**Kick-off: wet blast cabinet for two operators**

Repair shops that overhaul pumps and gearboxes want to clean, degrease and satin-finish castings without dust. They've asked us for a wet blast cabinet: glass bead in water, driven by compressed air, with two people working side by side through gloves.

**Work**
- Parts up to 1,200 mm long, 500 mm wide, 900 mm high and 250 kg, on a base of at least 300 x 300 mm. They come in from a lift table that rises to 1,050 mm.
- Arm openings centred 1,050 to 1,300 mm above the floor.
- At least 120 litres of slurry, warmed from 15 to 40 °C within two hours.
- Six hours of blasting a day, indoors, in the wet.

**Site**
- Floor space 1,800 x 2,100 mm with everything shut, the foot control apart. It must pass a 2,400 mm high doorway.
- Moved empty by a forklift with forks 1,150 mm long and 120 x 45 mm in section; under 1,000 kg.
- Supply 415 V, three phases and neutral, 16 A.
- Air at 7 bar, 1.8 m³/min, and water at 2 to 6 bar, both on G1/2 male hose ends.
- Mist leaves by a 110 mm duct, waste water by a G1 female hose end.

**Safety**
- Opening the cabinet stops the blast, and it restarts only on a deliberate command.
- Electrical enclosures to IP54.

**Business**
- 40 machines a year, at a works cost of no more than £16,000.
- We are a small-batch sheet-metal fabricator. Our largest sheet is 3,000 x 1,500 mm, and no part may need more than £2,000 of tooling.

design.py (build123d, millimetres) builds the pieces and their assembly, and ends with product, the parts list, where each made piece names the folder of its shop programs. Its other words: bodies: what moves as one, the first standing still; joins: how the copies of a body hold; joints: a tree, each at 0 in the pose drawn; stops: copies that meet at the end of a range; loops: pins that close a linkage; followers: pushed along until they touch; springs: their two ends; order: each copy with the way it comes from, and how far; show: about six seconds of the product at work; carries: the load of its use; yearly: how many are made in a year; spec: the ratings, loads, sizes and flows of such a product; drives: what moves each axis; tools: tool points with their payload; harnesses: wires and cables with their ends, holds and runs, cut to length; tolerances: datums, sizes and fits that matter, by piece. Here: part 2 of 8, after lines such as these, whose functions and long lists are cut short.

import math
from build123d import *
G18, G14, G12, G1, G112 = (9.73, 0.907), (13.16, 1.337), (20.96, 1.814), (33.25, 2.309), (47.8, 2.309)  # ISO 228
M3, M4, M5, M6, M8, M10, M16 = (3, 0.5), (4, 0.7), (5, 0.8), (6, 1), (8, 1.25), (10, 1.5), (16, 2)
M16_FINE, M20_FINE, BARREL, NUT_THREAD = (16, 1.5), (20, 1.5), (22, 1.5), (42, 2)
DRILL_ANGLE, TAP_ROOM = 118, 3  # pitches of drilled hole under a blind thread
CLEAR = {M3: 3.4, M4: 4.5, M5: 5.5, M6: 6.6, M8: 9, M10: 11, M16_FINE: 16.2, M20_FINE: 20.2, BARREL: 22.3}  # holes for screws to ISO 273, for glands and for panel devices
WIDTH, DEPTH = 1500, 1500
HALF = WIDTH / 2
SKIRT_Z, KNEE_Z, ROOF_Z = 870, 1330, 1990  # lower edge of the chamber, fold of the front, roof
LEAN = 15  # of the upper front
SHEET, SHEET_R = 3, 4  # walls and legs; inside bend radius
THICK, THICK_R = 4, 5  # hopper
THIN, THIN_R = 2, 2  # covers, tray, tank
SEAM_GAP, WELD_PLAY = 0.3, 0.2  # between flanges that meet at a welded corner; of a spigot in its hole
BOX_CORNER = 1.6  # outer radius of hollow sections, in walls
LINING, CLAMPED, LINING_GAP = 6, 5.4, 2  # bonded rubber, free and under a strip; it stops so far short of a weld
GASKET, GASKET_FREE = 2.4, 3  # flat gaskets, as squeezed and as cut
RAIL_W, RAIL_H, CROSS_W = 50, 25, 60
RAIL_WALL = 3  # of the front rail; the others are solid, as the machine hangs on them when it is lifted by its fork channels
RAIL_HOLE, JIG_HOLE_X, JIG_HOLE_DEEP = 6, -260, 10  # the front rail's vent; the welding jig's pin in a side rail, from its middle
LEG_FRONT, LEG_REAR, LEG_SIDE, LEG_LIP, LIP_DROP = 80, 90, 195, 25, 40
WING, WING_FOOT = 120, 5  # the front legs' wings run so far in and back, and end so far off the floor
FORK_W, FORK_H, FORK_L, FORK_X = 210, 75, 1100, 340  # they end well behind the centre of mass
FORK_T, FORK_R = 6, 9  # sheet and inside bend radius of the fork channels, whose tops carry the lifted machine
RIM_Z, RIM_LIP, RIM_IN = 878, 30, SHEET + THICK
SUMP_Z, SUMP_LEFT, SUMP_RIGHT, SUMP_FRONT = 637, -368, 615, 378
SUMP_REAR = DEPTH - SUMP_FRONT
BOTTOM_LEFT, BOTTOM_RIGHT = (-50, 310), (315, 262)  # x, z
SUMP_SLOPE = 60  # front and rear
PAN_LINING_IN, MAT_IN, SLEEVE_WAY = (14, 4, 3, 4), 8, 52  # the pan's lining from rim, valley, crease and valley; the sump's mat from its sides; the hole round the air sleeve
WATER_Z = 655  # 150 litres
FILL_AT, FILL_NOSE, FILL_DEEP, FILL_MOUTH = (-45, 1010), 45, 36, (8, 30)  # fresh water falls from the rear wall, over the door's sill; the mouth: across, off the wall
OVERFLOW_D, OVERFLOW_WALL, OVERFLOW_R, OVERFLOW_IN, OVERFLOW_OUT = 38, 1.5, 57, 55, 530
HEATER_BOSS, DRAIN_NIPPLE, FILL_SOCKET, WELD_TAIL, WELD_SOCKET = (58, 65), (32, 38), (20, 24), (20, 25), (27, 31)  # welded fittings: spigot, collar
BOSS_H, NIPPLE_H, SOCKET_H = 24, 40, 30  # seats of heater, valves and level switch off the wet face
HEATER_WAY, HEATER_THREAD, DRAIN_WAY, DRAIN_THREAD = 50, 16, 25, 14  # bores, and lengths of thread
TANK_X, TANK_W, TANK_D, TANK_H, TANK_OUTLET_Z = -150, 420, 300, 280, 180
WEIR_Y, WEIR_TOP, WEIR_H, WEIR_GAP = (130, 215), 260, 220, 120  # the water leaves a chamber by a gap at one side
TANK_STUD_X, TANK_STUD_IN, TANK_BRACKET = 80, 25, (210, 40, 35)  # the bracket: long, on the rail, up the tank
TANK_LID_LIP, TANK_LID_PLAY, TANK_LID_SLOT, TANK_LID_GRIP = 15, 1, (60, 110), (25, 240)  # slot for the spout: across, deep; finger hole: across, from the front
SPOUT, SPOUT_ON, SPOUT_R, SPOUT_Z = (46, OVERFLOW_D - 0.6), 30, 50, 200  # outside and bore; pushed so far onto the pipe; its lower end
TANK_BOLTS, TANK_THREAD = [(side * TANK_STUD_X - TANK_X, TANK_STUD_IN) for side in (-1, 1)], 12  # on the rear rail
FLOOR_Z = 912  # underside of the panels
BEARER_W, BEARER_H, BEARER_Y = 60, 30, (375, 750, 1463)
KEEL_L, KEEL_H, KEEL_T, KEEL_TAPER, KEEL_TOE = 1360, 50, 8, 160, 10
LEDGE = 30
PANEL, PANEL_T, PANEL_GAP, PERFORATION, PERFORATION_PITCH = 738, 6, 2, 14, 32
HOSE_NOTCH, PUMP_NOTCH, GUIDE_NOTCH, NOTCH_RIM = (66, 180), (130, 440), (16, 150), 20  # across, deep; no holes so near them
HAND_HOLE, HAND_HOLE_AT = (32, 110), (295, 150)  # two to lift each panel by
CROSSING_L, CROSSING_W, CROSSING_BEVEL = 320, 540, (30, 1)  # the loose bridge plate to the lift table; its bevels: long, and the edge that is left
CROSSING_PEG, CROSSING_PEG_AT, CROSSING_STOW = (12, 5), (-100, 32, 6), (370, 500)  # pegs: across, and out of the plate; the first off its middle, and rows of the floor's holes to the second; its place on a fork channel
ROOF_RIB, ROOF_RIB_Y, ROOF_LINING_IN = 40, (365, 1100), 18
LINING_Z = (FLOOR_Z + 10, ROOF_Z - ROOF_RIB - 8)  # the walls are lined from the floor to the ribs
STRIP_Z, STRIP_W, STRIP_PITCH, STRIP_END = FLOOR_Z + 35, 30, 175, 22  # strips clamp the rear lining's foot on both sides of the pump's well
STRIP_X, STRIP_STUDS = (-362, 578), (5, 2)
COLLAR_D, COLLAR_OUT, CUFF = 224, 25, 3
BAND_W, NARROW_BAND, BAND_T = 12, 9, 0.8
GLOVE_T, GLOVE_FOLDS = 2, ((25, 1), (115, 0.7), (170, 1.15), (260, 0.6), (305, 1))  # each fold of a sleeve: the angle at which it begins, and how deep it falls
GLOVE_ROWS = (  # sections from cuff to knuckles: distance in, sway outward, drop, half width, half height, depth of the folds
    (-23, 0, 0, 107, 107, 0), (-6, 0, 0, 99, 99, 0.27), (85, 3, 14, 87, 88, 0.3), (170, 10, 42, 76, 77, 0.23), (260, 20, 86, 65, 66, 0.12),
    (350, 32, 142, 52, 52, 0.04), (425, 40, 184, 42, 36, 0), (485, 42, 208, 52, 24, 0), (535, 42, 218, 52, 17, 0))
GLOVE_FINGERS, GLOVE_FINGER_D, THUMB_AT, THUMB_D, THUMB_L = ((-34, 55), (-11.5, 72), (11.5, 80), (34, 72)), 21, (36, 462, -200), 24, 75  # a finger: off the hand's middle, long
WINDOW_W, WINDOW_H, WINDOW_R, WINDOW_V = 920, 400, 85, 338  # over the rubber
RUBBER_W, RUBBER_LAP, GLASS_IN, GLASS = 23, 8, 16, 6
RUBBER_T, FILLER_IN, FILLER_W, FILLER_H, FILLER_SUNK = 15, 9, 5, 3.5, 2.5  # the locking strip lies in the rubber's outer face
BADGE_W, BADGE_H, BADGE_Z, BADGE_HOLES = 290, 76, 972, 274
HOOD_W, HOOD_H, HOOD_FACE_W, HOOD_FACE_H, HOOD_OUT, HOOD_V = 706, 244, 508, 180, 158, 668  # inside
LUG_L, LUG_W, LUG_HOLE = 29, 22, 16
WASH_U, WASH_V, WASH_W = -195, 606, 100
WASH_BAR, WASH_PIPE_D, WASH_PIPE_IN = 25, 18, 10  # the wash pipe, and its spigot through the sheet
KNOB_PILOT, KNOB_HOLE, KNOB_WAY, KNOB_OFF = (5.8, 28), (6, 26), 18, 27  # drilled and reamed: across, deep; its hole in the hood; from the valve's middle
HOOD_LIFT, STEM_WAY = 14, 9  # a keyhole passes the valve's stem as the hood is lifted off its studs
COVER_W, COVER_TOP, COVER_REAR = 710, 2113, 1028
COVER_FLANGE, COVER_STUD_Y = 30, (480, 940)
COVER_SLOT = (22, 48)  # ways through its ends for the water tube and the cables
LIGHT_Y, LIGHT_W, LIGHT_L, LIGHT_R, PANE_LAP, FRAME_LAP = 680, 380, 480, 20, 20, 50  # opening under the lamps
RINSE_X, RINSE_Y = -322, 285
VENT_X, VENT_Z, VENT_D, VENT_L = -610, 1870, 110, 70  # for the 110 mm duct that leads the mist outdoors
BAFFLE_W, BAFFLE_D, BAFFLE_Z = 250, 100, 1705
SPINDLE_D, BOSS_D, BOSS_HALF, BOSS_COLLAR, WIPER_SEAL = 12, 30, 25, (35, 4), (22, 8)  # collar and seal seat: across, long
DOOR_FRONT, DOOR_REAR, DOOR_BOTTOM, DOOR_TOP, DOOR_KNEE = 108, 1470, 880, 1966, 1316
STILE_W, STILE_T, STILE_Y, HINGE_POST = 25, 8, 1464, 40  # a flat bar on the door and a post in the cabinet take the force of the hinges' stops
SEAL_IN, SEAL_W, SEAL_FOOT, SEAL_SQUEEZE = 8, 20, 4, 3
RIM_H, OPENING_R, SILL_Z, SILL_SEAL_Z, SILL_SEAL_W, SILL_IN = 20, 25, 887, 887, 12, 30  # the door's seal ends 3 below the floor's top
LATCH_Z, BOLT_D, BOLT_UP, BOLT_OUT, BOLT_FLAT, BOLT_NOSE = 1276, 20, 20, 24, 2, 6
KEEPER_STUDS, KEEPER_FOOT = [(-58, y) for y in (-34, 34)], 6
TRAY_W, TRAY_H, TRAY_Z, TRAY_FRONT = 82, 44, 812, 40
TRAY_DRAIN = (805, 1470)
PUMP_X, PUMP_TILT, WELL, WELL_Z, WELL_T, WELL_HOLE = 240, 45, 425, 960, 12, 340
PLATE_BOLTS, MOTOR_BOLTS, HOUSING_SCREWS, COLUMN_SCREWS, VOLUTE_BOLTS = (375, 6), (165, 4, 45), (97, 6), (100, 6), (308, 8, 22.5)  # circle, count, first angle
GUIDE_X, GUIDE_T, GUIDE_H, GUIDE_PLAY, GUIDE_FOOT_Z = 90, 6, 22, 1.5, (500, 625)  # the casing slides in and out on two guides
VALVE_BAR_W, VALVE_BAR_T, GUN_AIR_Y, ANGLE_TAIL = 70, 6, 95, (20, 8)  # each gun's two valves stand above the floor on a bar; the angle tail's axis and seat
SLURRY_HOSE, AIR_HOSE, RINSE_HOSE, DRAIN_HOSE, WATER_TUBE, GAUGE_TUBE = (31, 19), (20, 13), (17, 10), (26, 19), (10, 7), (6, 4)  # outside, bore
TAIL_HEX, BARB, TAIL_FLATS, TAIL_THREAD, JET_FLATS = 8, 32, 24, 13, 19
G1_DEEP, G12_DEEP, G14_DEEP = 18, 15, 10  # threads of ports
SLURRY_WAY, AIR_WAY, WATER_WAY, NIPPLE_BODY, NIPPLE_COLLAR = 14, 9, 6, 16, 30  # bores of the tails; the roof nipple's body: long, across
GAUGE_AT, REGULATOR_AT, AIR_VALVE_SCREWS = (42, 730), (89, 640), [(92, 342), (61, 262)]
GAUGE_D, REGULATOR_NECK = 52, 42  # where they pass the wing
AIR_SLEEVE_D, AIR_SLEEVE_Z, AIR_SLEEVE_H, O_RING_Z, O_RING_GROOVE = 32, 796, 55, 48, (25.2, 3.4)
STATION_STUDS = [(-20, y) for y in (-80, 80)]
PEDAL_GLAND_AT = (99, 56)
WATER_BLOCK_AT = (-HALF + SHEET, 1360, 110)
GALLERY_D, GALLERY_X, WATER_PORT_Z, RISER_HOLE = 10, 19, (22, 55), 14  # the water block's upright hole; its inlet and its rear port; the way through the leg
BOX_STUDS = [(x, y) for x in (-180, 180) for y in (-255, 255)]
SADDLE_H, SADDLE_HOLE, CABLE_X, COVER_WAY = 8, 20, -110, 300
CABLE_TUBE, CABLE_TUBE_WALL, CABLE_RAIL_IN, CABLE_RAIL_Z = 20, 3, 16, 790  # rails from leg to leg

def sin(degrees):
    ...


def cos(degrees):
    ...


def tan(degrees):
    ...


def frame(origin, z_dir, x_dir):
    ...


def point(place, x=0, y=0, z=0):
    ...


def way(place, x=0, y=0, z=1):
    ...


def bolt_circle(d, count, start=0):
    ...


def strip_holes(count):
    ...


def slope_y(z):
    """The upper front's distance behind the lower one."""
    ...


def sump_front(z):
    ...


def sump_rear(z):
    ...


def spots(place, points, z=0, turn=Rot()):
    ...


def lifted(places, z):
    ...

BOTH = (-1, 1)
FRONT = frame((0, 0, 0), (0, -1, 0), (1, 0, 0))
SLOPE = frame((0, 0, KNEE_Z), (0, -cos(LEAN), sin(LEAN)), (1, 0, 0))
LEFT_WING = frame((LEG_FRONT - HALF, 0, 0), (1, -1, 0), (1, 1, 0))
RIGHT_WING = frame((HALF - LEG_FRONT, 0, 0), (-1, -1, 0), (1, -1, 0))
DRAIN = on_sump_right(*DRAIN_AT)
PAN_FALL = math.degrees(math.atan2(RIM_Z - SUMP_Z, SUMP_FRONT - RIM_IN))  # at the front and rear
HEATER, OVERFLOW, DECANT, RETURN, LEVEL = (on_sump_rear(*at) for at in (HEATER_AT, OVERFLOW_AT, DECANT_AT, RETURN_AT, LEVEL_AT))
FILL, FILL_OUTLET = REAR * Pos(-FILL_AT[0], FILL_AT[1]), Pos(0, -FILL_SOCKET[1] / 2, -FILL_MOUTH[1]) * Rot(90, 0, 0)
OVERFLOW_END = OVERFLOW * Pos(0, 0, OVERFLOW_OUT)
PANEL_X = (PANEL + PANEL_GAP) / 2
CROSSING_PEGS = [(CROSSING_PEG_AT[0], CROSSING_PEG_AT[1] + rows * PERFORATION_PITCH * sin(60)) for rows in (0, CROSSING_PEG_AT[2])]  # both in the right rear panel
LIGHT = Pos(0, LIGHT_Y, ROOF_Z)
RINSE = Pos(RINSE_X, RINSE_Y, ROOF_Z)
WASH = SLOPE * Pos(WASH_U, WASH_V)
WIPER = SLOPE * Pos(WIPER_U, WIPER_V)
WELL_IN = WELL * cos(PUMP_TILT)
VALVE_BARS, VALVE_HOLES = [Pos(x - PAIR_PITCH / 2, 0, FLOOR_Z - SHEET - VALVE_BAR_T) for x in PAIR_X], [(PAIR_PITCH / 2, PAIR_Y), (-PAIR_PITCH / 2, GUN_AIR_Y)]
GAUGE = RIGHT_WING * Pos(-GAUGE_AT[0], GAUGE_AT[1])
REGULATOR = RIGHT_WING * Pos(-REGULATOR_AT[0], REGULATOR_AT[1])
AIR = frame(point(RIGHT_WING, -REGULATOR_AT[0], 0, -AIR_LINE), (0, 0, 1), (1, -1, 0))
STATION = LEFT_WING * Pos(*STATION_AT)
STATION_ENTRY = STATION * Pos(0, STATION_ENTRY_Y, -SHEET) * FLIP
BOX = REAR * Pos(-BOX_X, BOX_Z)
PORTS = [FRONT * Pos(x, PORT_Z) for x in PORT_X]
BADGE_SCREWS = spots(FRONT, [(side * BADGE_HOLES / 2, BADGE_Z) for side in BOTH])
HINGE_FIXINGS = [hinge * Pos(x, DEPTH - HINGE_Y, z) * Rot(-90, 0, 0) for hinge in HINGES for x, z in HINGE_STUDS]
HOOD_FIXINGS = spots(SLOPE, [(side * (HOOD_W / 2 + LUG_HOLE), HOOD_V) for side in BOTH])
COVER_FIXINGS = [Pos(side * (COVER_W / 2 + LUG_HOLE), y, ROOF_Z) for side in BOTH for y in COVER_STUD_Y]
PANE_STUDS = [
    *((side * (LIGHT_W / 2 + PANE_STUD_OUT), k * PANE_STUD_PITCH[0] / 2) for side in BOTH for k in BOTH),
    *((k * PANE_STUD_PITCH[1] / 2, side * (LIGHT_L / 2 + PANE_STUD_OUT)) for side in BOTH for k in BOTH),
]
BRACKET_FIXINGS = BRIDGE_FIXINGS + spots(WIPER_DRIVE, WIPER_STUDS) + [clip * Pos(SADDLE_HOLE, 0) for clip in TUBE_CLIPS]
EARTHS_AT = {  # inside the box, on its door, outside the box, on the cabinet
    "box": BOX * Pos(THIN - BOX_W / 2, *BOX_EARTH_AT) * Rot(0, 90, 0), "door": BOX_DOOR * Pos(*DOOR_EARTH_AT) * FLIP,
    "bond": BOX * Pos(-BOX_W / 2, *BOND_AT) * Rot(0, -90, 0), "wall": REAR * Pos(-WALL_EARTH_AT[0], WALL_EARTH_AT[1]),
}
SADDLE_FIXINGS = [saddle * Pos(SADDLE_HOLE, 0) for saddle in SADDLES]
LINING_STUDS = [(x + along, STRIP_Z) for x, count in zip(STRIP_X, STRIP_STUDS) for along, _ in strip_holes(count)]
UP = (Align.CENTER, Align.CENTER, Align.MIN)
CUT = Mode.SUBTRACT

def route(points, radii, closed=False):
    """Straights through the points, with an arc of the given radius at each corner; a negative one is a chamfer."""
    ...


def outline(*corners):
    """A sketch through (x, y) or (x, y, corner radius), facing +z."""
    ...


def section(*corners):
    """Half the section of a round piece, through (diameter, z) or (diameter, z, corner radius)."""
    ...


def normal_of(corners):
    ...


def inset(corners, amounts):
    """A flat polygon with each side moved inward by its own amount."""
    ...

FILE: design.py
def folded(faces, side, t, r):
    """Sheet metal from the sharp-cornered faces of one of its sides. The metal lies toward `side` of the first face; each further
    face is bent, with inside radius r, from the first that shares an edge with it. Other shared edges are corner seams."""
    faces = [[Vector(p) for p in face] for face in faces]
    sides = lambda face: list(zip(face, face[1:] + face[:1]))
    if normal_of(faces[0]).dot(Vector(side)) < 0:
        faces[0].reverse()
    setbacks, bends = [[0] * len(face) for face in faces], []
    for i, face in enumerate(faces[1:], 1):
        shared = [(j, k, edge) for j in range(i) for k, edge in enumerate(sides(faces[j])) if edge in sides(face) or edge[::-1] in sides(face)]
        if shared[0][2] in sides(face):
            face.reverse()
        for j, k, edge in shared:
            setbacks[j][k] = setbacks[i][sides(face).index(edge[::-1])] = SEAM_GAP
        j, k, edge = shared[0]
        m, n0, n1 = sides(face).index(edge[::-1]), normal_of(faces[j]), normal_of(face)
        along = (edge[1] - edge[0]).normalized()
        to_centre = -r if n0.cross(n1).dot(along) > 0 else r + t
        setbacks[j][k] = setbacks[i][m] = abs(to_centre) * tan(n0.get_angle(n1) / 2)
        bends.append((j, k, i, m, n0, n1, along, to_centre))
    flats = [inset(face, amounts) for face, amounts in zip(faces, setbacks)]
    solids = [Solid.extrude(Face(Wire.make_polygon(flat)), normal_of(flat) * t) for flat in flats]
    for j, k, i, m, n0, n1, along, to_centre in bends:
        (a, b), (d, c) = sides(flats[j])[k], sides(flats[i])[m]
        start, end = max(0, (c - a).dot(along)), min((b - a).dot(along), (d - a).dot(along))
        centre = a + along * start + n0 * to_centre
        near, far = ([centre + n * (depth - to_centre) for n in (n0, (n0 + n1).normalized(), n1)] for depth in (0, t))
        rim = Wire([Edge.make_three_point_arc(*near), Edge.make_line(near[2], far[2]), Edge.make_three_point_arc(*far[::-1]), Edge.make_line(far[0], near[0])])
        solids.append(Solid.extrude(Face(rim), along * (end - start)))
    return solids[0].fuse(*solids[1:], tol=1e-4) if bends else solids[0]


def strip(lines, side, t, r):
    """Sheet metal bent along parallel lines, each given by its two ends."""
    return folded([a + b[::-1] for a, b in zip(lines, lines[1:])], side, t, r)


def rectangle(x0, x1, y0, y1, z):
    return [(x0, y0, z), (x1, y0, z), (x1, y1, z), (x0, y1, z)]


def walls(first, second):
    """The four-cornered faces between two outlines."""
    return [[first[k - 1], first[k], second[k], second[k - 1]] for k in range(len(first))]


def round_bar(d, z0, z1, at=((0, 0),), mode=Mode.ADD):
    """Feature: a cylinder from z0 to z1 at each place."""
    with Locations(*at):
        with Locations((0, 0, z0)):
            Cylinder(d / 2, z1 - z0, align=UP, mode=mode)


def bore(d, z0, z1, at=((0, 0),)):
    """Feature: a hole from z0 to z1 at each place."""
    round_bar(d, z0, z1, at, CUT)


def core(thread):
    """The drill for a thread."""
    return round(thread[0] - thread[1] + 0.01, 1)


def drill_point(d):
    return d / 2 / tan(DRILL_ANGLE / 2)


def drilled_hole(d, depth, at):
    """Feature: a hole down from each place, which ends in the drill's point."""
    with Locations(*at):
        add(Solid.revolve(section((0, 0), (d, 0), (d, -depth), (0, -depth - drill_point(d))), 360, Axis.Z), mode=CUT)


def tapped_hole(thread, depth, at):
    """Feature: a blind thread down from each place, with room under it for the tap."""
    drilled_hole(core(thread), depth + TAP_ROOM * thread[1], at)
    bore(thread[0], -depth, 0, at)


def relief(thread):
    """Diameter and width of the groove in which an outside thread runs out."""
    return round(thread[0] - 1.4 * thread[1], 1), max(2, math.ceil(3 * thread[1]) / 2)


def threaded_end(thread, shoulder, tip):
    """Outline of an outside thread from its shoulder to its tip: relief, thread and chamfer."""
    d, width = relief(thread)
    start = shoulder + math.copysign(width, tip - shoulder)
    return [(d, shoulder), (d, start), (thread[0], start), (thread[0], tip, -round(0.65 * thread[1], 1))]


def block(x0, x1, y0, y1, z0, z1, r=0, mode=Mode.ADD):
    """Feature: a rectangle with corners of radius r, extruded from z0 to z1."""
    extrude(Pos(0, 0, z0) * outline((x0, y0, r), (x1, y0, r), (x1, y1, r), (x0, y1, r)), z1 - z0, mode=mode)


def pad(w, h, z0, z1, r=0, mode=Mode.ADD):
    """Feature: the same about the z axis."""
    block(-w / 2, w / 2, -h / 2, h / 2, z0, z1, r, mode)


def hexagon(flats, z0, z1, mode=Mode.ADD):
    """Feature: a hexagon from z0 to z1."""
    extrude(Pos(0, 0, z0) * outline(*bolt_circle(flats / cos(30), 6)), z1 - z0, mode=mode)


def along_x(y=0, z=0):
    """The place of a round feature that runs along x."""
    return [frame((0, y, z), (1, 0, 0), (0, 1, 0))]


def along_y(x=0, z=0):
    return [frame((x, 0, z), (0, 1, 0), (0, 0, 1))]


def bar_outline(w, length, mitres=(0, 0)):
    """A bar along x in plan, with its long side on y = 0; mitres shorten the other side."""
    return outline((-length / 2, 0), (length / 2, 0), (length / 2 - w * tan(mitres[1]), w), (w * tan(mitres[0]) - length / 2, w))


def box_section(w, h, wall, length, mitres=(0, 0)):
    """Hollow section of that plan, standing on z = 0."""
    with BuildPart() as bar:
        with BuildSketch(Plane.YZ):
            with Locations((w / 2, h / 2)):
                RectangleRounded(w, h, BOX_CORNER * wall)
                RectangleRounded(w - 2 * wall, h - 2 * wall, (BOX_CORNER - 1) * wall, mode=CUT)
        extrude(amount=length / 2, both=True)
        if any(mitres):
            extrude(bar_outline(w, length, mitres), h, mode=Mode.INTERSECT)
    return bar.part


def ring(outside, inside, length, holes=(), hole=0):
    """A tube or flat ring standing on z = 0."""
    with BuildPart() as piece:
        with BuildSketch():
            Circle(outside / 2)
            Circle(inside / 2, mode=CUT)
            if holes:
                with Locations(*holes):
                    Circle(hole / 2, mode=CUT)
        extrude(amount=length)
    return piece.part


def hose(size, start, *corners, end):
    """Hose or tube as it lies, through corners of (point, bend radius)."""
    points = [start, *(c[0] for c in corners), end]
    with BuildPart() as piece:
        with BuildSketch(Plane(origin=start, z_dir=Vector(points[1]) - Vector(start))):
            Circle(size[0] / 2)
            Circle(size[1] / 2, mode=CUT)
        sweep(path=route(points, [0, *(c[1] for c in corners), 0]))
    return piece.part


# ---------------------------------------------------------------- stand


def make_base_rail():
    with BuildPart() as rail:
        add(box_section(RAIL_W, RAIL_H, RAIL_WALL, WIDTH, (45, 45)))
        bore(RAIL_HOLE, 0, RAIL_WALL, [(0, RAIL_W / 2)])
    return rail.part


def make_side_rail():
    with BuildPart() as rail:
        extrude(bar_outline(RAIL_W, DEPTH, (45, 45)), RAIL_H)
        drilled_hole(RAIL_HOLE, JIG_HOLE_DEEP, [FRONT * Pos(JIG_HOLE_X, RAIL_H / 2)])
    return rail.part


def make_rear_rail():
    with BuildPart() as rail:
        extrude(bar_outline(RAIL_W, WIDTH, (45, 45)), RAIL_H)
        tapped_hole(M6, TANK_THREAD, spots(Pos(), TANK_BOLTS, RAIL_H))  # for the tank
    return rail.part


def make_cross_rail():
    with BuildPart() as rail:
        extrude(bar_outline(CROSS_W, WIDTH - 2 * RAIL_W), RAIL_H)
    return rail.part


def make_fork_channel():
    top, foot = (rectangle(-FORK_W / 2, FORK_W / 2, 0, FORK_L, z) for z in (FORK_H, 0))
    with BuildPart() as channel:
        add(folded([top, *walls(top, foot)[::2]], (0, 0, -1), FORK_T, FORK_R))
        bore(PERFORATION, FORK_H - FORK_T, FORK_H, [(x + CROSSING_STOW[0] - FORK_X, y + CROSSING_STOW[1]) for x, y in CROSSING_PEGS])  # for the stowed bridge plate
    return channel.part


def leg_faces(hand, plan):
    """Upright faces through (x, y, top) in plan; hand = -1 mirrors them."""
    return [[(hand * a[0], a[1], RAIL_H), (hand * b[0], b[1], RAIL_H), (hand * b[0], *b[1:]), (hand * a[0], *a[1:])] for a, b in zip(plan, plan[1:])]


def under_pan(y):
    """Height of the pan's dry face at the front."""
    return RIM_Z - (y - RIM_IN) * tan(PAN_FALL) - THICK / cos(PAN_FALL)


def front_leg(hand):
    """A front leg about its outer corner: lip, side, front, wing and lip. The wing steps down behind the rail."""
    x, step, top = hand * (LEG_FRONT + WING), RAIL_W + 1, under_pan(WING + SHEET)
    wing = [(hand * LEG_FRONT, 0, RAIL_H), (hand * (LEG_FRONT + step), step, RAIL_H), (hand * (LEG_FRONT + step), step, WING_FOOT), (x, WING, WING_FOOT), (x, WING, top), (hand * LEG_FRONT, 0, SKIRT_Z)]
    lip = [(x, WING, WING_FOOT), (x, WING + LEG_LIP, WING_FOOT), (x, WING + LEG_LIP, under_pan(WING + LEG_LIP)), (x, WING, top)]
    plan = [(LEG_LIP, LEG_SIDE, SKIRT_Z - LIP_DROP), (0, LEG_SIDE, SKIRT_Z), (0, 0, SKIRT_Z), (LEG_FRONT, 0, SKIRT_Z)]
    return folded([*leg_faces(hand, plan), wing, lip], (0, -1, 0), SHEET, SHEET_R)


def make_left_front_leg():
    home = Pos(HALF, 0)
    with BuildPart() as leg:
        add(front_leg(1))
        bore(CLEAR[M16_FINE], -SHEET, 0, [home * LEFT_WING * Pos(*PEDAL_GLAND_AT), home * STATION_ENTRY])
        bore(M5[0], -SHEET, 0, [home * STATION * Pos(*at) for at in STATION_STUDS])
        bore(M6[0], -SHEET, 0, [home * place for place in SADDLE_FIXINGS])
    return leg.part


def make_right_front_leg():
    home = Pos(-HALF, 0)
    with BuildPart() as leg:
        add(front_leg(-1))
        bore(GAUGE_D + 0.5, -SHEET, 0, [home * GAUGE])
        bore(REGULATOR_NECK + 0.5, -SHEET, 0, [home * REGULATOR])
        bore(CLEAR[M6], -SHEET, 0, [home * RIGHT_WING * Pos(-u, z) for u, z in AIR_VALVE_SCREWS])
        bore(M6[0], -SHEET, 0, [home * place for place in SADDLE_FIXINGS])
    return leg.part


def rear_leg(hand):
    plan = [(LEG_LIP, -LEG_SIDE, SKIRT_Z - LIP_DROP), (0, -LEG_SIDE, SKIRT_Z), (0, 0, SKIRT_Z), (LEG_REAR, 0, SKIRT_Z), (LEG_REAR, -LEG_LIP, SKIRT_Z - LIP_DROP)]
    return folded(leg_faces(hand, plan), (0, 1, 0), SHEET, SHEET_R)


def make_left_rear_leg():
    with BuildPart() as leg:
        add(rear_leg(1))
        bore(RISER_HOLE, -SHEET, 0, along_y(SHEET + GALLERY_X, WATER_BLOCK_AT[2] + WATER_PORT_Z[1]))  # for the water riser
    return leg.part


def make_right_rear_leg():
    with BuildPart() as leg:
        add(rear_leg(-1))
    return leg.part


def make_cable_rail():  # between a front and a rear leg
    return ring(CABLE_TUBE, CABLE_TUBE - 2 * CABLE_TUBE_WALL, DEPTH - 2 * LEG_SIDE)


def make_rear_cable_rail():
    return ring(CABLE_TUBE, CABLE_TUBE - 2 * CABLE_TUBE_WALL, WIDTH - 2 * LEG_REAR)


# ---------------------------------------------------------------- hopper


def hopper_rings():
    """Lip, rim, crease and sump floor, each from the front left corner to the right and round."""
    rims = [rectangle(RIM_IN - HALF, HALF - RIM_IN, RIM_IN, DEPTH - RIM_IN, z) for z in (RIM_Z + RIM_LIP, RIM_Z)]
    (x0, z0), (x1, z1) = BOTTOM_LEFT, BOTTOM_RIGHT
    bottom = [(x0, sump_front(z0), z0), (x1, sump_front(z1), z1), (x1, sump_rear(z1), z1), (x0, sump_rear(z0), z0)]
    return [*rims, rectangle(SUMP_LEFT, SUMP_RIGHT, SUMP_FRONT, SUMP_REAR, SUMP_Z), bottom]


def flat_face(corners):
    """A flat face as a place in the middle of its first side, and its corners from there."""
    corners = [Vector(p) for p in corners]
    place = frame((corners[0] + corners[1]) / 2, normal_of(corners), corners[1] - corners[0])
    return place, [point(place.inverse() * Pos(corner)) for corner in corners]


def pan_face(k):
    """The wet face of the pan at the left, front, right or rear."""
    return flat_face(walls(*hopper_rings()[1:3])[k])


def sump_face():
    return flat_face(hopper_rings()[-1])


def hopper_side(k, outward):
    rings = hopper_rings()
    return folded([walls(a, b)[k] for a, b in zip(rings, rings[1:])], outward, THICK, THICK_R)


def make_hopper_left():
    with BuildPart() as side:
        add(hopper_side(0, (-1, 0, 0)))
    return side.part


def make_hopper_front():
    riser, r = point(AIR, z=under_pan(point(AIR).Y) + THICK / 2 / cos(PAN_FALL)), (AIR_SLEEVE_D + 0.1) / 2
    with BuildPart() as side:
        add(hopper_side(1, (0, -1, 0)))
        with BuildSketch(Plane(origin=riser, x_dir=(1, 0, 0), z_dir=(0, sin(PAN_FALL), cos(PAN_FALL)))):
            Ellipse(r, r / cos(PAN_FALL) + THICK / 2 * tan(PAN_FALL))  # for the upright air sleeve
        extrude(amount=THICK, both=True, mode=CUT)
    return side.part


def make_hopper_right():
    with BuildPart() as side:
        add(hopper_side(2, (1, 0, 0)))
        bore(DRAIN_NIPPLE[0] + WELD_PLAY, 0, THICK, [DRAIN])
    return side.part


def make_hopper_rear():
    with BuildPart() as side:
        add(hopper_side(3, (0, 1, 0)))
        for (spigot, _), place in ((HEATER_BOSS, HEATER), (DRAIN_NIPPLE, DECANT), (WELD_TAIL, RETURN), (WELD_SOCKET, LEVEL)):
            bore(spigot + WELD_PLAY, 0, THICK, [place])
        bore(OVERFLOW_D + 0.1, 0, THICK, [OVERFLOW])
    return side.part


def make_sump_floor():
    with BuildPart() as floor:
        add(folded(hopper_rings()[-1:], (0, 0, -1), THICK, THICK_R))
    return floor.part


def lining_outline(face, margins):
    return outline(*[(p.X, p.Y) for p in inset(face[1], margins)])


def pan_lining(k, *holes):
    """Rubber under the perforated floor, where the jet strikes the pan."""
    with BuildPart() as lining:
        extrude(lining_outline(pan_face(k), PAN_LINING_IN), LINING)
        for d, at in holes:
            bore(d, 0, LINING, [tuple(point(pan_face(k)[0].inverse() * Pos(at)))[:2]])
    return lining.part


def make_left_pan_lining():
    return pan_lining(0)


def make_front_pan_lining():
    return pan_lining(1, (SLEEVE_WAY, point(AIR, z=under_pan(point(AIR).Y) + (THICK + LINING / 2) / cos(PAN_FALL))))


def make_right_pan_lining():
    return pan_lining(2)


def make_rear_pan_lining():
    return pan_lining(3)


def make_sump_mat():  # it takes the stirrer's jet
    with BuildPart() as mat:
        extrude(lining_outline(sump_face(), [MAT_IN] * 4), LINING)
    return mat.part


def make_heater_boss():  # G1 1/2; the thread stops short of the weld
    (spigot, collar), thread = HEATER_BOSS, BOSS_H - HEATER_THREAD
    with BuildPart() as boss:
        revolve(section((HEATER_WAY, 0), (spigot, 0, -0.5), (spigot, THICK), (collar, THICK), (collar, BOSS_H, -0.5), (G112[0], BOSS_H), (G112[0], thread), (HEATER_WAY, thread)), Axis.Z)
    return boss.part


def make_drain_nipple():  # G1 male
    (spigot, collar), tip = DRAIN_NIPPLE, NIPPLE_H + DRAIN_THREAD
    with BuildPart() as nipple:
        revolve(section((DRAIN_WAY, 0), (spigot, 0), (spigot, THICK), (collar, THICK), (collar, NIPPLE_H, -0.5), *threaded_end(G1, NIPPLE_H, tip), (DRAIN_WAY, tip)), Axis.Z)
    return nipple.part


def make_fill_socket():  # G1/4 port outside; inside the chamber its mouth points down
    spigot, collar = FILL_SOCKET
    with BuildPart() as socket:
        revolve(section((0, 0), (spigot, 0), (spigot, -SHEET), (collar, -SHEET), (collar, -FILL_NOSE, -2), (0, -FILL_NOSE)), Axis.Z)
        drilled_hole(core(G14), FILL_DEEP, [Pos()])
        bore(G14[0], -G14_DEEP, 0)
        bore(FILL_MOUTH[0], -collar / 2, 0, [FILL_OUTLET])
    return socket.part


def make_weld_socket():  # G1/2 right through
    spigot, collar = WELD_SOCKET
    with BuildPart() as socket:
        revolve(section((G12[0], 0), (spigot, 0), (spigot, VALVE_BAR_T), (collar, VALVE_BAR_T), (collar, SOCKET_H, -0.5), (G12[0], SOCKET_H)), Axis.Z)
    return socket.part


def barbs(d, z):
    """Outline of a tail for hose of bore d, from z to its tip."""
    roots = [z + k * BARB / 4 for k in (1, 2, 3)]
    return [(d - 1, z), *(corner for root in roots for corner in ((d - 1, root), (d + 0.6, root + 1))), (d - 1, z + BARB)]


def make_weld_tail():
    spigot, collar = WELD_TAIL
    with BuildPart() as tail:
        revolve(section((SLURRY_WAY, -THIN), (spigot, -THIN), (spigot, 0), (collar, 0), (collar, TAIL_HEX), *barbs(DRAIN_HOSE[1], TAIL_HEX), (SLURRY_WAY, TAIL_HEX + BARB)), Axis.Z)
    return tail.part


def overflow_path():
    knee = point(OVERFLOW, z=-OVERFLOW_IN)
    return route([(knee.X, knee.Y, WATER_Z), knee, point(OVERFLOW, z=OVERFLOW_OUT)], [0, OVERFLOW_R, 0])


def make_overflow_pipe():  # its upturned mouth sets the water level
    with BuildPart() as pipe:
        with BuildSketch(Plane(origin=overflow_path() @ 0)):
            Circle(OVERFLOW_D / 2)
            Circle(OVERFLOW_D / 2 - OVERFLOW_WALL, mode=CUT)
        sweep(path=overflow_path())
    return pipe.part


def make_settling_tank():  # floor and sides
    x = TANK_W / 2 - THIN
    lines = [[(u, y, z) for y in (0, TANK_D)] for u, z in ((-x, TANK_H), (-x, THIN), (x, THIN), (x, TANK_H))]
    with BuildPart() as tank:
        add(strip(lines, (-1, 0, 0), THIN, THIN_R))
    return tank.part


def make_tank_front():
    x = TANK_W / 2 - THIN
    with BuildPart() as wall:
        extrude(outline((-x, THIN, THIN_R), (x, THIN, THIN_R), (x, TANK_H), (-x, TANK_H)), THIN)
    return wall.part


def make_tank_rear():
    with BuildPart() as wall:
        add(make_tank_front())
        bore(DRAIN_NIPPLE[0] + WELD_PLAY, 0, THIN, [(0, TANK_OUTLET_Z)])
    return wall.part


def make_tank_bracket():  # it lies on the rear rail
    length, foot, high = TANK_BRACKET
    lines = [[(side * length / 2, y, z) for side in BOTH] for y, z in ((-foot, 0), (0, 0), (0, high))]
    with BuildPart() as bracket:
        add(strip(lines, (0, 0, 1), SHEET, SHEET_R))
        bore(CLEAR[M6], 0, SHEET, [(side * TANK_STUD_X, -TANK_STUD_IN) for side in BOTH])
    return bracket.part


def make_tank_lid():  # with lips at its sides and rear; it slides off backward
    x, (slot_w, slot_l) = TANK_W / 2 + TANK_LID_PLAY, TANK_LID_SLOT
    top, edge = (rectangle(-x - THIN_R, x + THIN_R, 0, TANK_D + TANK_LID_PLAY + THIN_R, z) for z in (0, -TANK_LID_LIP))
    left, _, right, rear = walls(top, edge)
    with BuildPart() as lid:
        add(folded([top, left, right, rear], (0, 0, 1), THIN, THIN_R))
        with BuildSketch():
            SlotOverall(2 * slot_l, slot_w, rotation=90)
        extrude(amount=THIN, mode=CUT)
        bore(TANK_LID_GRIP[0], 0, THIN, [(0, TANK_LID_GRIP[1])])
    return lid.part


def make_overflow_spout():  # it leads under the water of the tank's first chamber
    knee = point(OVERFLOW_END, z=SPOUT_R * tan(SUMP_SLOPE / 2) + 5)
    return hose(SPOUT, point(OVERFLOW_END, z=-SPOUT_ON), (knee, SPOUT_R), end=(knee.X, knee.Y, SPOUT_Z))


def make_weir():
    x = TANK_W / 2 - THIN
    with BuildPart() as weir:
        extrude(outline((-x, THIN, THIN_R), (x, THIN, THIN_R), (x, WEIR_H), (x - WEIR_GAP, WEIR_H, 5), (x - WEIR_GAP, WEIR_TOP), (-x, WEIR_TOP)), THIN)
    return weir.part


# ---------------------------------------------------------------- chamber


def window_outline(inward):
    x, y, r = WINDOW_W / 2 - inward, WINDOW_H / 2 - inward, WINDOW_R - inward
    return outline((-x, -y, r), (x, -y, r), (x, y, r), (-x, y, r))


def door_corners(inward, bottom=DOOR_BOTTOM):
    """The door's five corners as (y, z), so far inside its edge."""
    edge = [(DOOR_FRONT, bottom), (DOOR_REAR, bottom), (DOOR_REAR, DOOR_TOP), (DOOR_FRONT + (DOOR_TOP - DOOR_KNEE) * tan(LEAN), DOOR_TOP), (DOOR_FRONT, DOOR_KNEE)]
    return [(p.X, p.Y) for p in inset([Vector(p) for p in edge], [inward] * 5)]


def door_outline(inward, r):
    return outline(*[(*p, r) for p in door_corners(inward)])


def opening_corners(inward):
    """The door opening, so far inside the middle of its rim."""
    return [(*p, OPENING_R - inward) for p in door_corners(SEAL_IN + SEAL_W / 2 + inward, SILL_Z)]


def opening_outline(inward):
    return outline(*opening_corners(inward))


def make_front_and_roof():
    lines = [[(x, y, z) for x in (-HALF, HALF)] for y, z in ((0, SKIRT_Z), (0, KNEE_Z), (slope_y(ROOF_Z), ROOF_Z), (DEPTH, ROOF_Z))]
    with BuildPart() as shell:
        add(strip(lines, (0, 1, 0), SHEET, SHEET_R))
        bore(COLLAR_D + 0.1, -SHEET, 0, PORTS)
        bore(M3[0], -SHEET, 0, BADGE_SCREWS)
        extrude(SLOPE * Pos(0, WINDOW_V) * window_outline(RUBBER_LAP), -SHEET, mode=CUT)
        bore(BOSS_D + WELD_PLAY, -SHEET, 0, [WIPER])
        bore(WASH_PIPE_D + 0.05, -SHEET, 0, [WASH, RINSE])
        block(-LIGHT_W / 2, LIGHT_W / 2, LIGHT_Y - LIGHT_L / 2, LIGHT_Y + LIGHT_L / 2, ROOF_Z - SHEET, ROOF_Z, LIGHT_R, CUT)
        bore(M8[0], -SHEET, 0, HOOD_FIXINGS + COVER_FIXINGS)
        bore(M6[0], -SHEET, 0, spots(LIGHT, PANE_STUDS) + BRACKET_FIXINGS + SADDLE_FIXINGS)
    return shell.part


def side_outline(inward, bottom):
    """The chamber's section as (y, z), so far inside its skin."""
    skin = [Vector(p) for p in ((0, bottom), (DEPTH, bottom), (DEPTH, ROOF_Z), (slope_y(ROOF_Z), ROOF_Z), (0, KNEE_Z))]
    return outline(*[(p.X, p.Y, r) for p, r in zip(inset(skin, [0] + [inward] * 4), (0, 0, 0, SHEET_R, SHEET_R))])


def make_left_wall():
    with BuildPart() as wall:
        extrude(side_outline(SHEET, SKIRT_Z), SHEET)
    return wall.part


def make_right_wall():
    with BuildPart() as wall:
        extrude(side_outline(SHEET, SKIRT_Z), SHEET)
        extrude(opening_outline(-SHEET / 2), SHEET, mode=CUT)
        bore(M6[0], 0, SHEET, spots(Pos(DOOR_FRONT, LATCH_Z), KEEPER_STUDS))
    return wall.part


def make_rear_wall():  # seen from inside
    with BuildPart() as wall:
        block(-HALF, HALF, SKIRT_Z, ROOF_Z - SHEET, 0, SHEET)
        block(PUMP_X - WELL / 2, PUMP_X + WELL / 2, WELL_Z, WELL_Z + 2 * WELL_IN, 0, SHEET, mode=CUT)
        bore(VENT_D + 0.1, 0, SHEET, [(VENT_X, VENT_Z)])
        bore(FILL_SOCKET[0] + WELD_PLAY, 0, SHEET, [FILL_AT])
        bore(M6[0], 0, SHEET, LINING_STUDS)
        for d, places in ((M8[0], HINGE_FIXINGS + spots(BOX, BOX_STUDS)), (M6[0], [*BRACKET_FIXINGS, *SADDLE_FIXINGS, EARTHS_AT["wall"]])):
            bore(d, 0, SHEET, [(point(place).X, point(place).Z) for place in places if way(place).Y > 0.5])
    return wall.part


def make_left_lining():
    with BuildPart() as lining:
        extrude(side_outline(SHEET + LINING_GAP, LINING_Z[0]), LINING)
        block(0, DEPTH, LINING_Z[1], ROOF_Z, 0, LINING, mode=CUT)
    return lining.part


def make_rear_lining():
    (foot, top), lap = LINING_Z, SHEET + LINING_GAP
    with BuildPart() as lining:
        block(SHEET + LINING - HALF, HALF - HINGE_POST - lap, foot, top, 0, LINING)
        block(PUMP_X - WELL / 2 - lap, PUMP_X + WELL / 2 + lap, FLOOR_Z, WELL_Z + 2 * WELL_IN + lap, 0, LINING, mode=CUT)
        block(-HALF, VENT_X + BAFFLE_W / 2 + lap, BAFFLE_Z - lap, top, 0, LINING, mode=CUT)
        bore(FILL_SOCKET[1] + 4 * LINING_GAP, 0, LINING, [FILL_AT])
        bore(CLEAR[M6], 0, LINING, LINING_STUDS)
    return lining.part


def make_post_lining():
    with BuildPart() as lining:
        block(0, HINGE_POST - LINING, *LINING_Z, 0, LINING)
    return lining.part


def lining_strip(studs):
    with BuildPart() as bar:
        pad((studs - 1) * STRIP_PITCH + 2 * STRIP_END, STRIP_W, 0, SHEET, 5)
        bore(CLEAR[M6], 0, SHEET, strip_holes(studs))
    return bar.part


def make_left_lining_strip():
    return lining_strip(STRIP_STUDS[0])


def make_right_lining_strip():
    return lining_strip(STRIP_STUDS[1])


def make_middle_roof_lining():  # between the ribs, round the lamps' opening
    x, rib = HALF - ROOF_LINING_IN, ROOF_RIB / 2 + LINING_GAP
    with BuildPart() as lining:
        block(-x, x, ROOF_RIB_Y[0] + rib - LIGHT_Y, ROOF_RIB_Y[1] - rib - LIGHT_Y, 0, LINING)
        pad(LIGHT_W, LIGHT_L, 0, LINING, LIGHT_R, CUT)
    return lining.part


def make_rear_roof_lining():
    x, rear = HALF - ROOF_LINING_IN, DEPTH - SHEET - LINING_GAP
    with BuildPart() as lining:
        block(-x, x, ROOF_RIB_Y[1] + ROOF_RIB / 2 + LINING_GAP, rear, 0, LINING)
        block(-x, VENT_X + BAFFLE_W / 2 + LINING_GAP, rear - BAFFLE_D, rear, 0, LINING, mode=CUT)
        block(HALF - SHEET - HINGE_POST - LINING_GAP, x, rear - HINGE_POST, rear, 0, LINING, mode=CUT)
    return lining.part


def make_well_lining():
    x = WELL / 2 + SHEET + LINING
    with BuildPart() as lining:
        block(-x, x, -WELL_T, WELL - LINING, 0, LINING)
    return lining.part


def make_cheek_lining():
    low, high = -WELL_T / cos(PUMP_TILT), 2 * WELL_IN + SHEET / cos(PUMP_TILT)
    with BuildPart() as lining:
        extrude(outline((-LINING, low + LINING), (-LINING, high - LINING), ((low - high) / 2, (low + high) / 2)), LINING)
    return lining.part


def make_well_hood():  # roof and left cheek of the recess that the pump motor sits in
    left, right = ([(x, 0, 0), (x, -WELL_IN, WELL_IN), (x, 0, 2 * WELL_IN)] for x in (-WELL / 2, WELL / 2))
    with BuildPart() as hood:
        add(folded([left[1:] + right[:0:-1], left], (0, -1, 1), SHEET, SHEET_R))
    return hood.part


def make_well_cheek():
    out = SHEET / cos(PUMP_TILT)
    with BuildPart() as cheek:
        extrude(outline((0, 0), (0, 2 * WELL_IN + out), (-WELL_IN - out / 2, WELL_IN + out / 2)), SHEET)
    return cheek.part


def make_well_plate():
    with BuildPart() as plate:
        block(-WELL / 2 - SHEET, WELL / 2 + SHEET, -WELL / 2, WELL / 2 + SHEET, -WELL_T, 0)
        bore(WELL_HOLE, -WELL_T, 0)
        bore(M10[0], -WELL_T, 0, bolt_circle(*PLATE_BOLTS))
    return plate.part


def make_vent_spigot():
    return ring(VENT_D, VENT_D - 2 * THIN, VENT_L)


def make_vent_baffle():
    face, wall = ([(x, y, z) for x, z, y in rectangle(-BAFFLE_W / 2, BAFFLE_W / 2, 0, ROOF_Z - SHEET - BAFFLE_Z, out)] for out in (-BAFFLE_D, 0))
    with BuildPart() as baffle:
        add(folded([face, *walls(face, wall)[::2]], (0, 1, 0), THIN, THIN_R))
    return baffle.part


def make_roof_rib():
    return box_section(ROOF_RIB, ROOF_RIB, SHEET, WIDTH - 2 * SHEET)


def make_floor_bearer():
    return box_section(BEARER_W, BEARER_H, SHEET, WIDTH - 2 * RIM_IN)


def make_bearer_keel():
    half = [(KEEL_L / 2, 0), (KEEL_L / 2, -KEEL_TOE, 5), (KEEL_L / 2 - KEEL_TAPER, -KEEL_H, 50)]
    with BuildPart() as keel:
        extrude(outline(*half, *((-x, *rest) for x, *rest in half[::-1])), KEEL_T / 2, both=True)
    return keel.part


def make_floor_joist():
    return box_section(BEARER_W, BEARER_H, SHEET, BEARER_Y[2] - BEARER_Y[1] - BEARER_W)


def make_floor_ledge():
    with BuildPart() as ledge:
        extrude(Plane.YZ * outline((0, 0), (LEDGE, 0), (LEDGE, SHEET), (SHEET, SHEET), (SHEET, LEDGE), (0, LEDGE)), HALF - RIM_IN - 3, both=True)
    return ledge.part


def make_valve_bar():  # from under the ledge to the first bearer
    with BuildPart() as bar:
        block(-VALVE_BAR_W / 2, VALVE_BAR_W / 2, RIM_IN + LEDGE / 2, BEARER_Y[0] - BEARER_W / 2, 0, VALVE_BAR_T)
        bore(WELD_SOCKET[0] + WELD_PLAY, 0, VALVE_BAR_T, VALVE_HOLES)
    return bar.part


def floor_panel(*notches):
    """A perforated lift-out panel about its middle; a notch is (x0, x1, y0, y1)."""
    field, rise = PANEL / 2 - PERFORATION_PITCH, PERFORATION_PITCH * sin(60)
    count = int(field / rise)
    grid = [((i + j % 2 / 2) * PERFORATION_PITCH, j * rise) for j in range(-count, count + 1) for i in range(-count, count + 1)]
    (u, v), (wide, long) = HAND_HOLE_AT, HAND_HOLE
    grips = [(side * u - wide / 2, side * u + wide / 2, v - long / 2, v + long / 2) for side in BOTH]
    clear = lambda x, y: all(not (x0 - NOTCH_RIM < x < x1 + NOTCH_RIM and y0 - NOTCH_RIM < y < y1 + NOTCH_RIM) for x0, x1, y0, y1 in (*notches, *grips))
    holes = [Wire.make_circle(PERFORATION / 2, Plane(origin=(x, y, 0))) for x, y in grid if abs(x) <= field and clear(x, y)]
    with BuildPart() as panel:
        extrude(Face(Wire.make_rect(PANEL, PANEL), holes), PANEL_T, dir=(0, 0, 1))
        for notch in notches:
            block(*notch, 0, PANEL_T, mode=CUT)
        for grip in grips:
            block(*grip, 0, PANEL_T, 12, CUT)
    return panel.part


def hose_notch(k):
    """From a front panel's edge to behind the valves of gun k."""
    middle = point(VALVE_BARS[k]).X - BOTH[k] * PANEL_X
    return middle - HOSE_NOTCH[0] / 2, middle + HOSE_NOTCH[0] / 2, -PANEL / 2, HOSE_NOTCH[1] - PANEL / 2


def make_left_front_floor():
    return floor_panel(hose_notch(0))


def make_right_front_floor():
    return floor_panel(hose_notch(1))


def make_left_rear_floor():
    return floor_panel()


def make_right_rear_floor():
    notches = [(PUMP_X - PANEL_X + off, *size) for off, size in ((0, PUMP_NOTCH), (-GUIDE_X, GUIDE_NOTCH), (GUIDE_X, GUIDE_NOTCH))]
    return floor_panel(*((x - wide / 2, x + wide / 2, PANEL / 2 - deep, PANEL / 2) for x, wide, deep in notches))


def make_bridge_plate():  # z = 0 is its underside; castings slide over its bevelled ends
    x, (bevel, edge) = CROSSING_L / 2, CROSSING_BEVEL
    end = [(x, 0), (x, edge), (x - bevel, PANEL_T)]
    with BuildPart() as plate:
        extrude(Plane.XZ * outline(*end, *((-u, z) for u, z in end[::-1])), CROSSING_W / 2, both=True)
        bore(CROSSING_PEG[0] + 0.1, 0, PANEL_T, CROSSING_PEGS)
    return plate.part


def make_bridge_peg():  # it ends just under the plate's top, where it is welded; it is shorter than the floor is thick
    d, out = CROSSING_PEG
    with BuildPart() as peg:
        revolve(section((0, -out), (d, -out, -1), (d, PANEL_T - 1), (0, PANEL_T - 1)), Axis.Z)
    return peg.part


def make_port_collar():
    return ring(COLLAR_D, COLLAR_D - 2 * THIN, COLLAR_OUT + SHEET)

def sleeve_section(hand, y, sway, drop, wide, high, crumple, wall):
    """A section of a gauntlet's sleeve, which falls into folds between five creases."""
    folds = []
    for (start, depth), (end, _) in zip(GLOVE_FOLDS, GLOVE_FOLDS[1:] + GLOVE_FOLDS[:1]):
        steps = [(start + (end - start) % 360 * k / 4, 1 - crumple * depth * sin(45 * k)) for k in range(5)]
        rim = [Vector(hand * ((wide * size - wall) * cos(angle) - sway), y, (high * size - wall) * sin(angle) - drop) for angle, size in steps]
        folds.append(Edge.make_spline(rim, parameters=list(range(5))))
    return Face(Wire(folds))


def gauntlet(hand):
    """The cuff is stretched back over the collar; the sleeve hangs into the chamber along +y."""
    d, lip, (knuckles, sway, drop, *_) = COLLAR_D, COLLAR_OUT, GLOVE_ROWS[-1]
    with BuildPart() as glove:
        for wall, mode in ((0, Mode.ADD), (GLOVE_T, CUT)):
            for rows in (GLOVE_ROWS[:2], GLOVE_ROWS[1:]):
                loft([sleeve_section(hand, *row, wall) for row in rows], mode=mode, clean=False)
        extrude(sleeve_section(hand, *GLOVE_ROWS[-1], 0), GLOVE_T, dir=(0, 1, 0), clean=False)
        for x, length in GLOVE_FINGERS:
            finger, inside = frame((hand * (x - sway), knuckles, -drop), (0, 1, 0), (1, 0, 0)), GLOVE_FINGER_D - 2 * GLOVE_T
            revolve(finger * section((0, 1), (GLOVE_FINGER_D, 1), (GLOVE_FINGER_D, length, 10), (0, length)), Axis(finger), clean=False)
            revolve(finger * section((0, 0), (inside, 0), (inside, length - GLOVE_T, 8), (0, length - GLOVE_T)), Axis(finger), mode=CUT, clean=False)
        thumb = frame((hand * (THUMB_AT[0] - sway), *THUMB_AT[1:]), (hand * 0.7, 0.7, -0.2), (1, -hand, 0))
        revolve(thumb * section((0, 0), (THUMB_D, 0), (THUMB_D, THUMB_L, 11), (0, THUMB_L)), Axis(thumb), clean=False)
        cuff = section((d - 1, 1), (d + 11, 1, 2), (d + 11, 6, 2), (d + 2 * CUFF, 6), (d + 2 * CUFF, lip + 5, 4), (d - 19, lip + 5, 6), (d - 19, lip - 4), (d - 5, lip - 4), (d - 5, lip), (d - 1, lip))
        revolve(FRONT * cuff, Axis.Y)
    return glove.part


def make_left_gauntlet():
    return gauntlet(1)


def make_right_gauntlet():
    return gauntlet(-1)


def make_band_clamp(d, width=BAND_W):
    """Worm-drive clamp round a diameter d, its screw on +y."""
    with BuildPart() as clamp:
        round_bar(d + 2 * BAND_T, 0, width)
        block(-0.8 * width, 0.8 * width, d / 2 - 2, d / 2 + 0.7 * width, 0, width, 1.5)
        round_bar(0.55 * width, 0, 1.3 * width, along_x(d / 2 + 0.4 * width, width / 2))
        bore(d, 0, width)
    return clamp.part


def filler_outline():
    return window_outline(FILLER_IN) - window_outline(FILLER_IN + FILLER_W)


def make_window_rubber():  # about the middle of the sheet
    with BuildPart() as rubber:
        extrude(window_outline(0) - window_outline(RUBBER_W), RUBBER_T / 2, both=True)
        fillet(rubber.edges().group_by(Axis.Z)[0] + rubber.edges().group_by(Axis.Z)[-1], 4)
        extrude(window_outline(-1) - window_outline(RUBBER_LAP), SHEET / 2, both=True, mode=CUT)
        extrude(window_outline(GLASS_IN), GLASS / 2, both=True, mode=CUT)
        extrude(Pos(0, 0, RUBBER_T / 2) * filler_outline(), -FILLER_SUNK, mode=CUT)
    return rubber.part


def make_locking_strip():
    with BuildPart() as filler:
        extrude(filler_outline(), FILLER_H)
        fillet(filler.edges().group_by(Axis.Z)[-1], FILLER_H - FILLER_SUNK)
    return filler.part


def make_window():
    with BuildPart() as pane:
        extrude(window_outline(GLASS_IN), GLASS)
    return pane.part


def make_name_plate():
    with BuildPart() as plate:
        pad(BADGE_W, BADGE_H, 0, THIN, 2)
        bore(CLEAR[M3], 0, THIN, [(side * BADGE_HOLES / 2, 0) for side in BOTH])
    return plate.part


def make_drip_tray():
    floor, rim = (rectangle(THIN, TRAY_W - THIN, TRAY_FRONT + THIN, DEPTH - THIN, z) for z in (THIN, TRAY_H))
    with BuildPart() as tray:
        add(folded([floor, *walls(floor, rim)], (0, 0, -1), THIN, THIN_R))
        bore(WELD_TAIL[0] + WELD_PLAY, 0, THIN, [(TRAY_DRAIN[0] - HALF, TRAY_DRAIN[1])])
    return tray.part


def make_tray_hose():
    x, y = TRAY_DRAIN
    turn = point(RETURN, z=130)
    return hose(DRAIN_HOSE, (x, y, TRAY_Z - TAIL_HEX), ((x, y, 745), 70), ((x + 4, DEPTH + 35, 555), 130), ((turn.X, DEPTH + 35, turn.Z), 100), (turn, 80), end=point(RETURN, z=THICK + TAIL_HEX))


# ---------------------------------------------------------------- hood, lamps, wiper


def make_hood():
    face, base = rectangle(-HOOD_FACE_W / 2, HOOD_FACE_W / 2, -HOOD_FACE_H / 2, HOOD_FACE_H / 2, HOOD_OUT), rectangle(-HOOD_W / 2, HOOD_W / 2, -HOOD_H / 2, HOOD_H / 2, 0)
    taper, flare = (HOOD_H - HOOD_FACE_H) / 2 / HOOD_OUT, (HOOD_W - HOOD_FACE_W) / 2 / HOOD_OUT
    notch = [(HOOD_H / 2, 0), (LUG_W / 2 + THIN, 0), (LUG_W / 2 + THIN, 2 * THIN), (LUG_W / 2, 2 * THIN), (LUG_W / 2, 0)]  # a bend relief beside each lug
    edge = [(HOOD_FACE_H / 2, HOOD_OUT), *notch]
    cheeks = [[(side * (HOOD_W / 2 - flare * z), y, z) for y, z in edge + [(-y, z) for y, z in edge[::-1]]] for side in BOTH]
    lugs = [rectangle(side * HOOD_W / 2, side * (HOOD_W / 2 + LUG_L), -LUG_W / 2, LUG_W / 2, 0) for side in BOTH]
    with BuildPart() as hood:
        add(folded([face, *walls(face, base)[1::2], *cheeks, *lugs], (0, 0, 1), THIN, THIN_R))
        fillet(hood.edges().filter_by(Axis.Z).group_by(lambda edge: abs(edge.center().X))[-1], 6)
        bore(CLEAR[M8], 0, THIN, [(side * (HOOD_W / 2 + LUG_HOLE), 0) for side in BOTH])
        with BuildSketch(Plane(origin=(WASH_U, WASH_W * taper - HOOD_H / 2, WASH_W), x_dir=(1, 0, 0), z_dir=(0, -1, taper))):
            Circle(KNOB_WAY / 2)
            with Locations((0, -HOOD_LIFT / 2)):
                SlotCenterToCenter(HOOD_LIFT, STEM_WAY, rotation=90)
        extrude(amount=THIN + 1, both=True, mode=CUT)
    return hood.part


def make_lamp_cover():  # top, sides and flanges
    x, high = COVER_W / 2 - THIN, COVER_TOP - ROOF_Z - THIN
    top, base = (rectangle(-x, x, slope_y(ROOF_Z + z), COVER_REAR - z * tan(LEAN), z) for z in (high, 0))
    toes = [(math.copysign(COVER_W / 2 + COVER_FLANGE, u), y, z) for u, y, z in base]
    with BuildPart() as cover:
        add(folded([top, *walls(top, base)[::2], *walls(base, toes)[::2]], (0, 0, 1), THIN, THIN_R))
        bore(CLEAR[M8], 0, THIN, lifted(COVER_FIXINGS, -ROOF_Z))
    return cover.part


def make_cover_end():
    x, foot, top = COVER_W / 2 - THIN, THIN * tan(LEAN), (COVER_TOP - ROOF_Z - THIN) / cos(LEAN)
    with BuildPart() as end:
        with BuildSketch():
            add(outline((-x, foot), (x, foot), (x, top, THIN_R + 0.1), (-x, top, THIN_R + 0.1)))
            with Locations((RINSE_X, 0), (COVER_WAY, 0)):
                SlotOverall(2 * COVER_SLOT[1], COVER_SLOT[0], rotation=90, mode=CUT)
        extrude(amount=THIN)
    return end.part


def pane_layer(thickness, lap, r):
    """A layer of the stack on the studs round the lamps' opening."""
    with BuildPart() as layer:
        pad(LIGHT_W + 2 * FRAME_LAP, LIGHT_L + 2 * FRAME_LAP, 0, thickness, 10)
        pad(LIGHT_W + 2 * lap, LIGHT_L + 2 * lap, 0, thickness, r, CUT)
        bore(CLEAR[M6], 0, thickness, PANE_STUDS)
    return layer.part


def make_lamp_gasket():
    return pane_layer(GASKET_FREE, 0, LIGHT_R)


def make_pane_surround():
    return pane_layer(GLASS, PANE_LAP, 5)
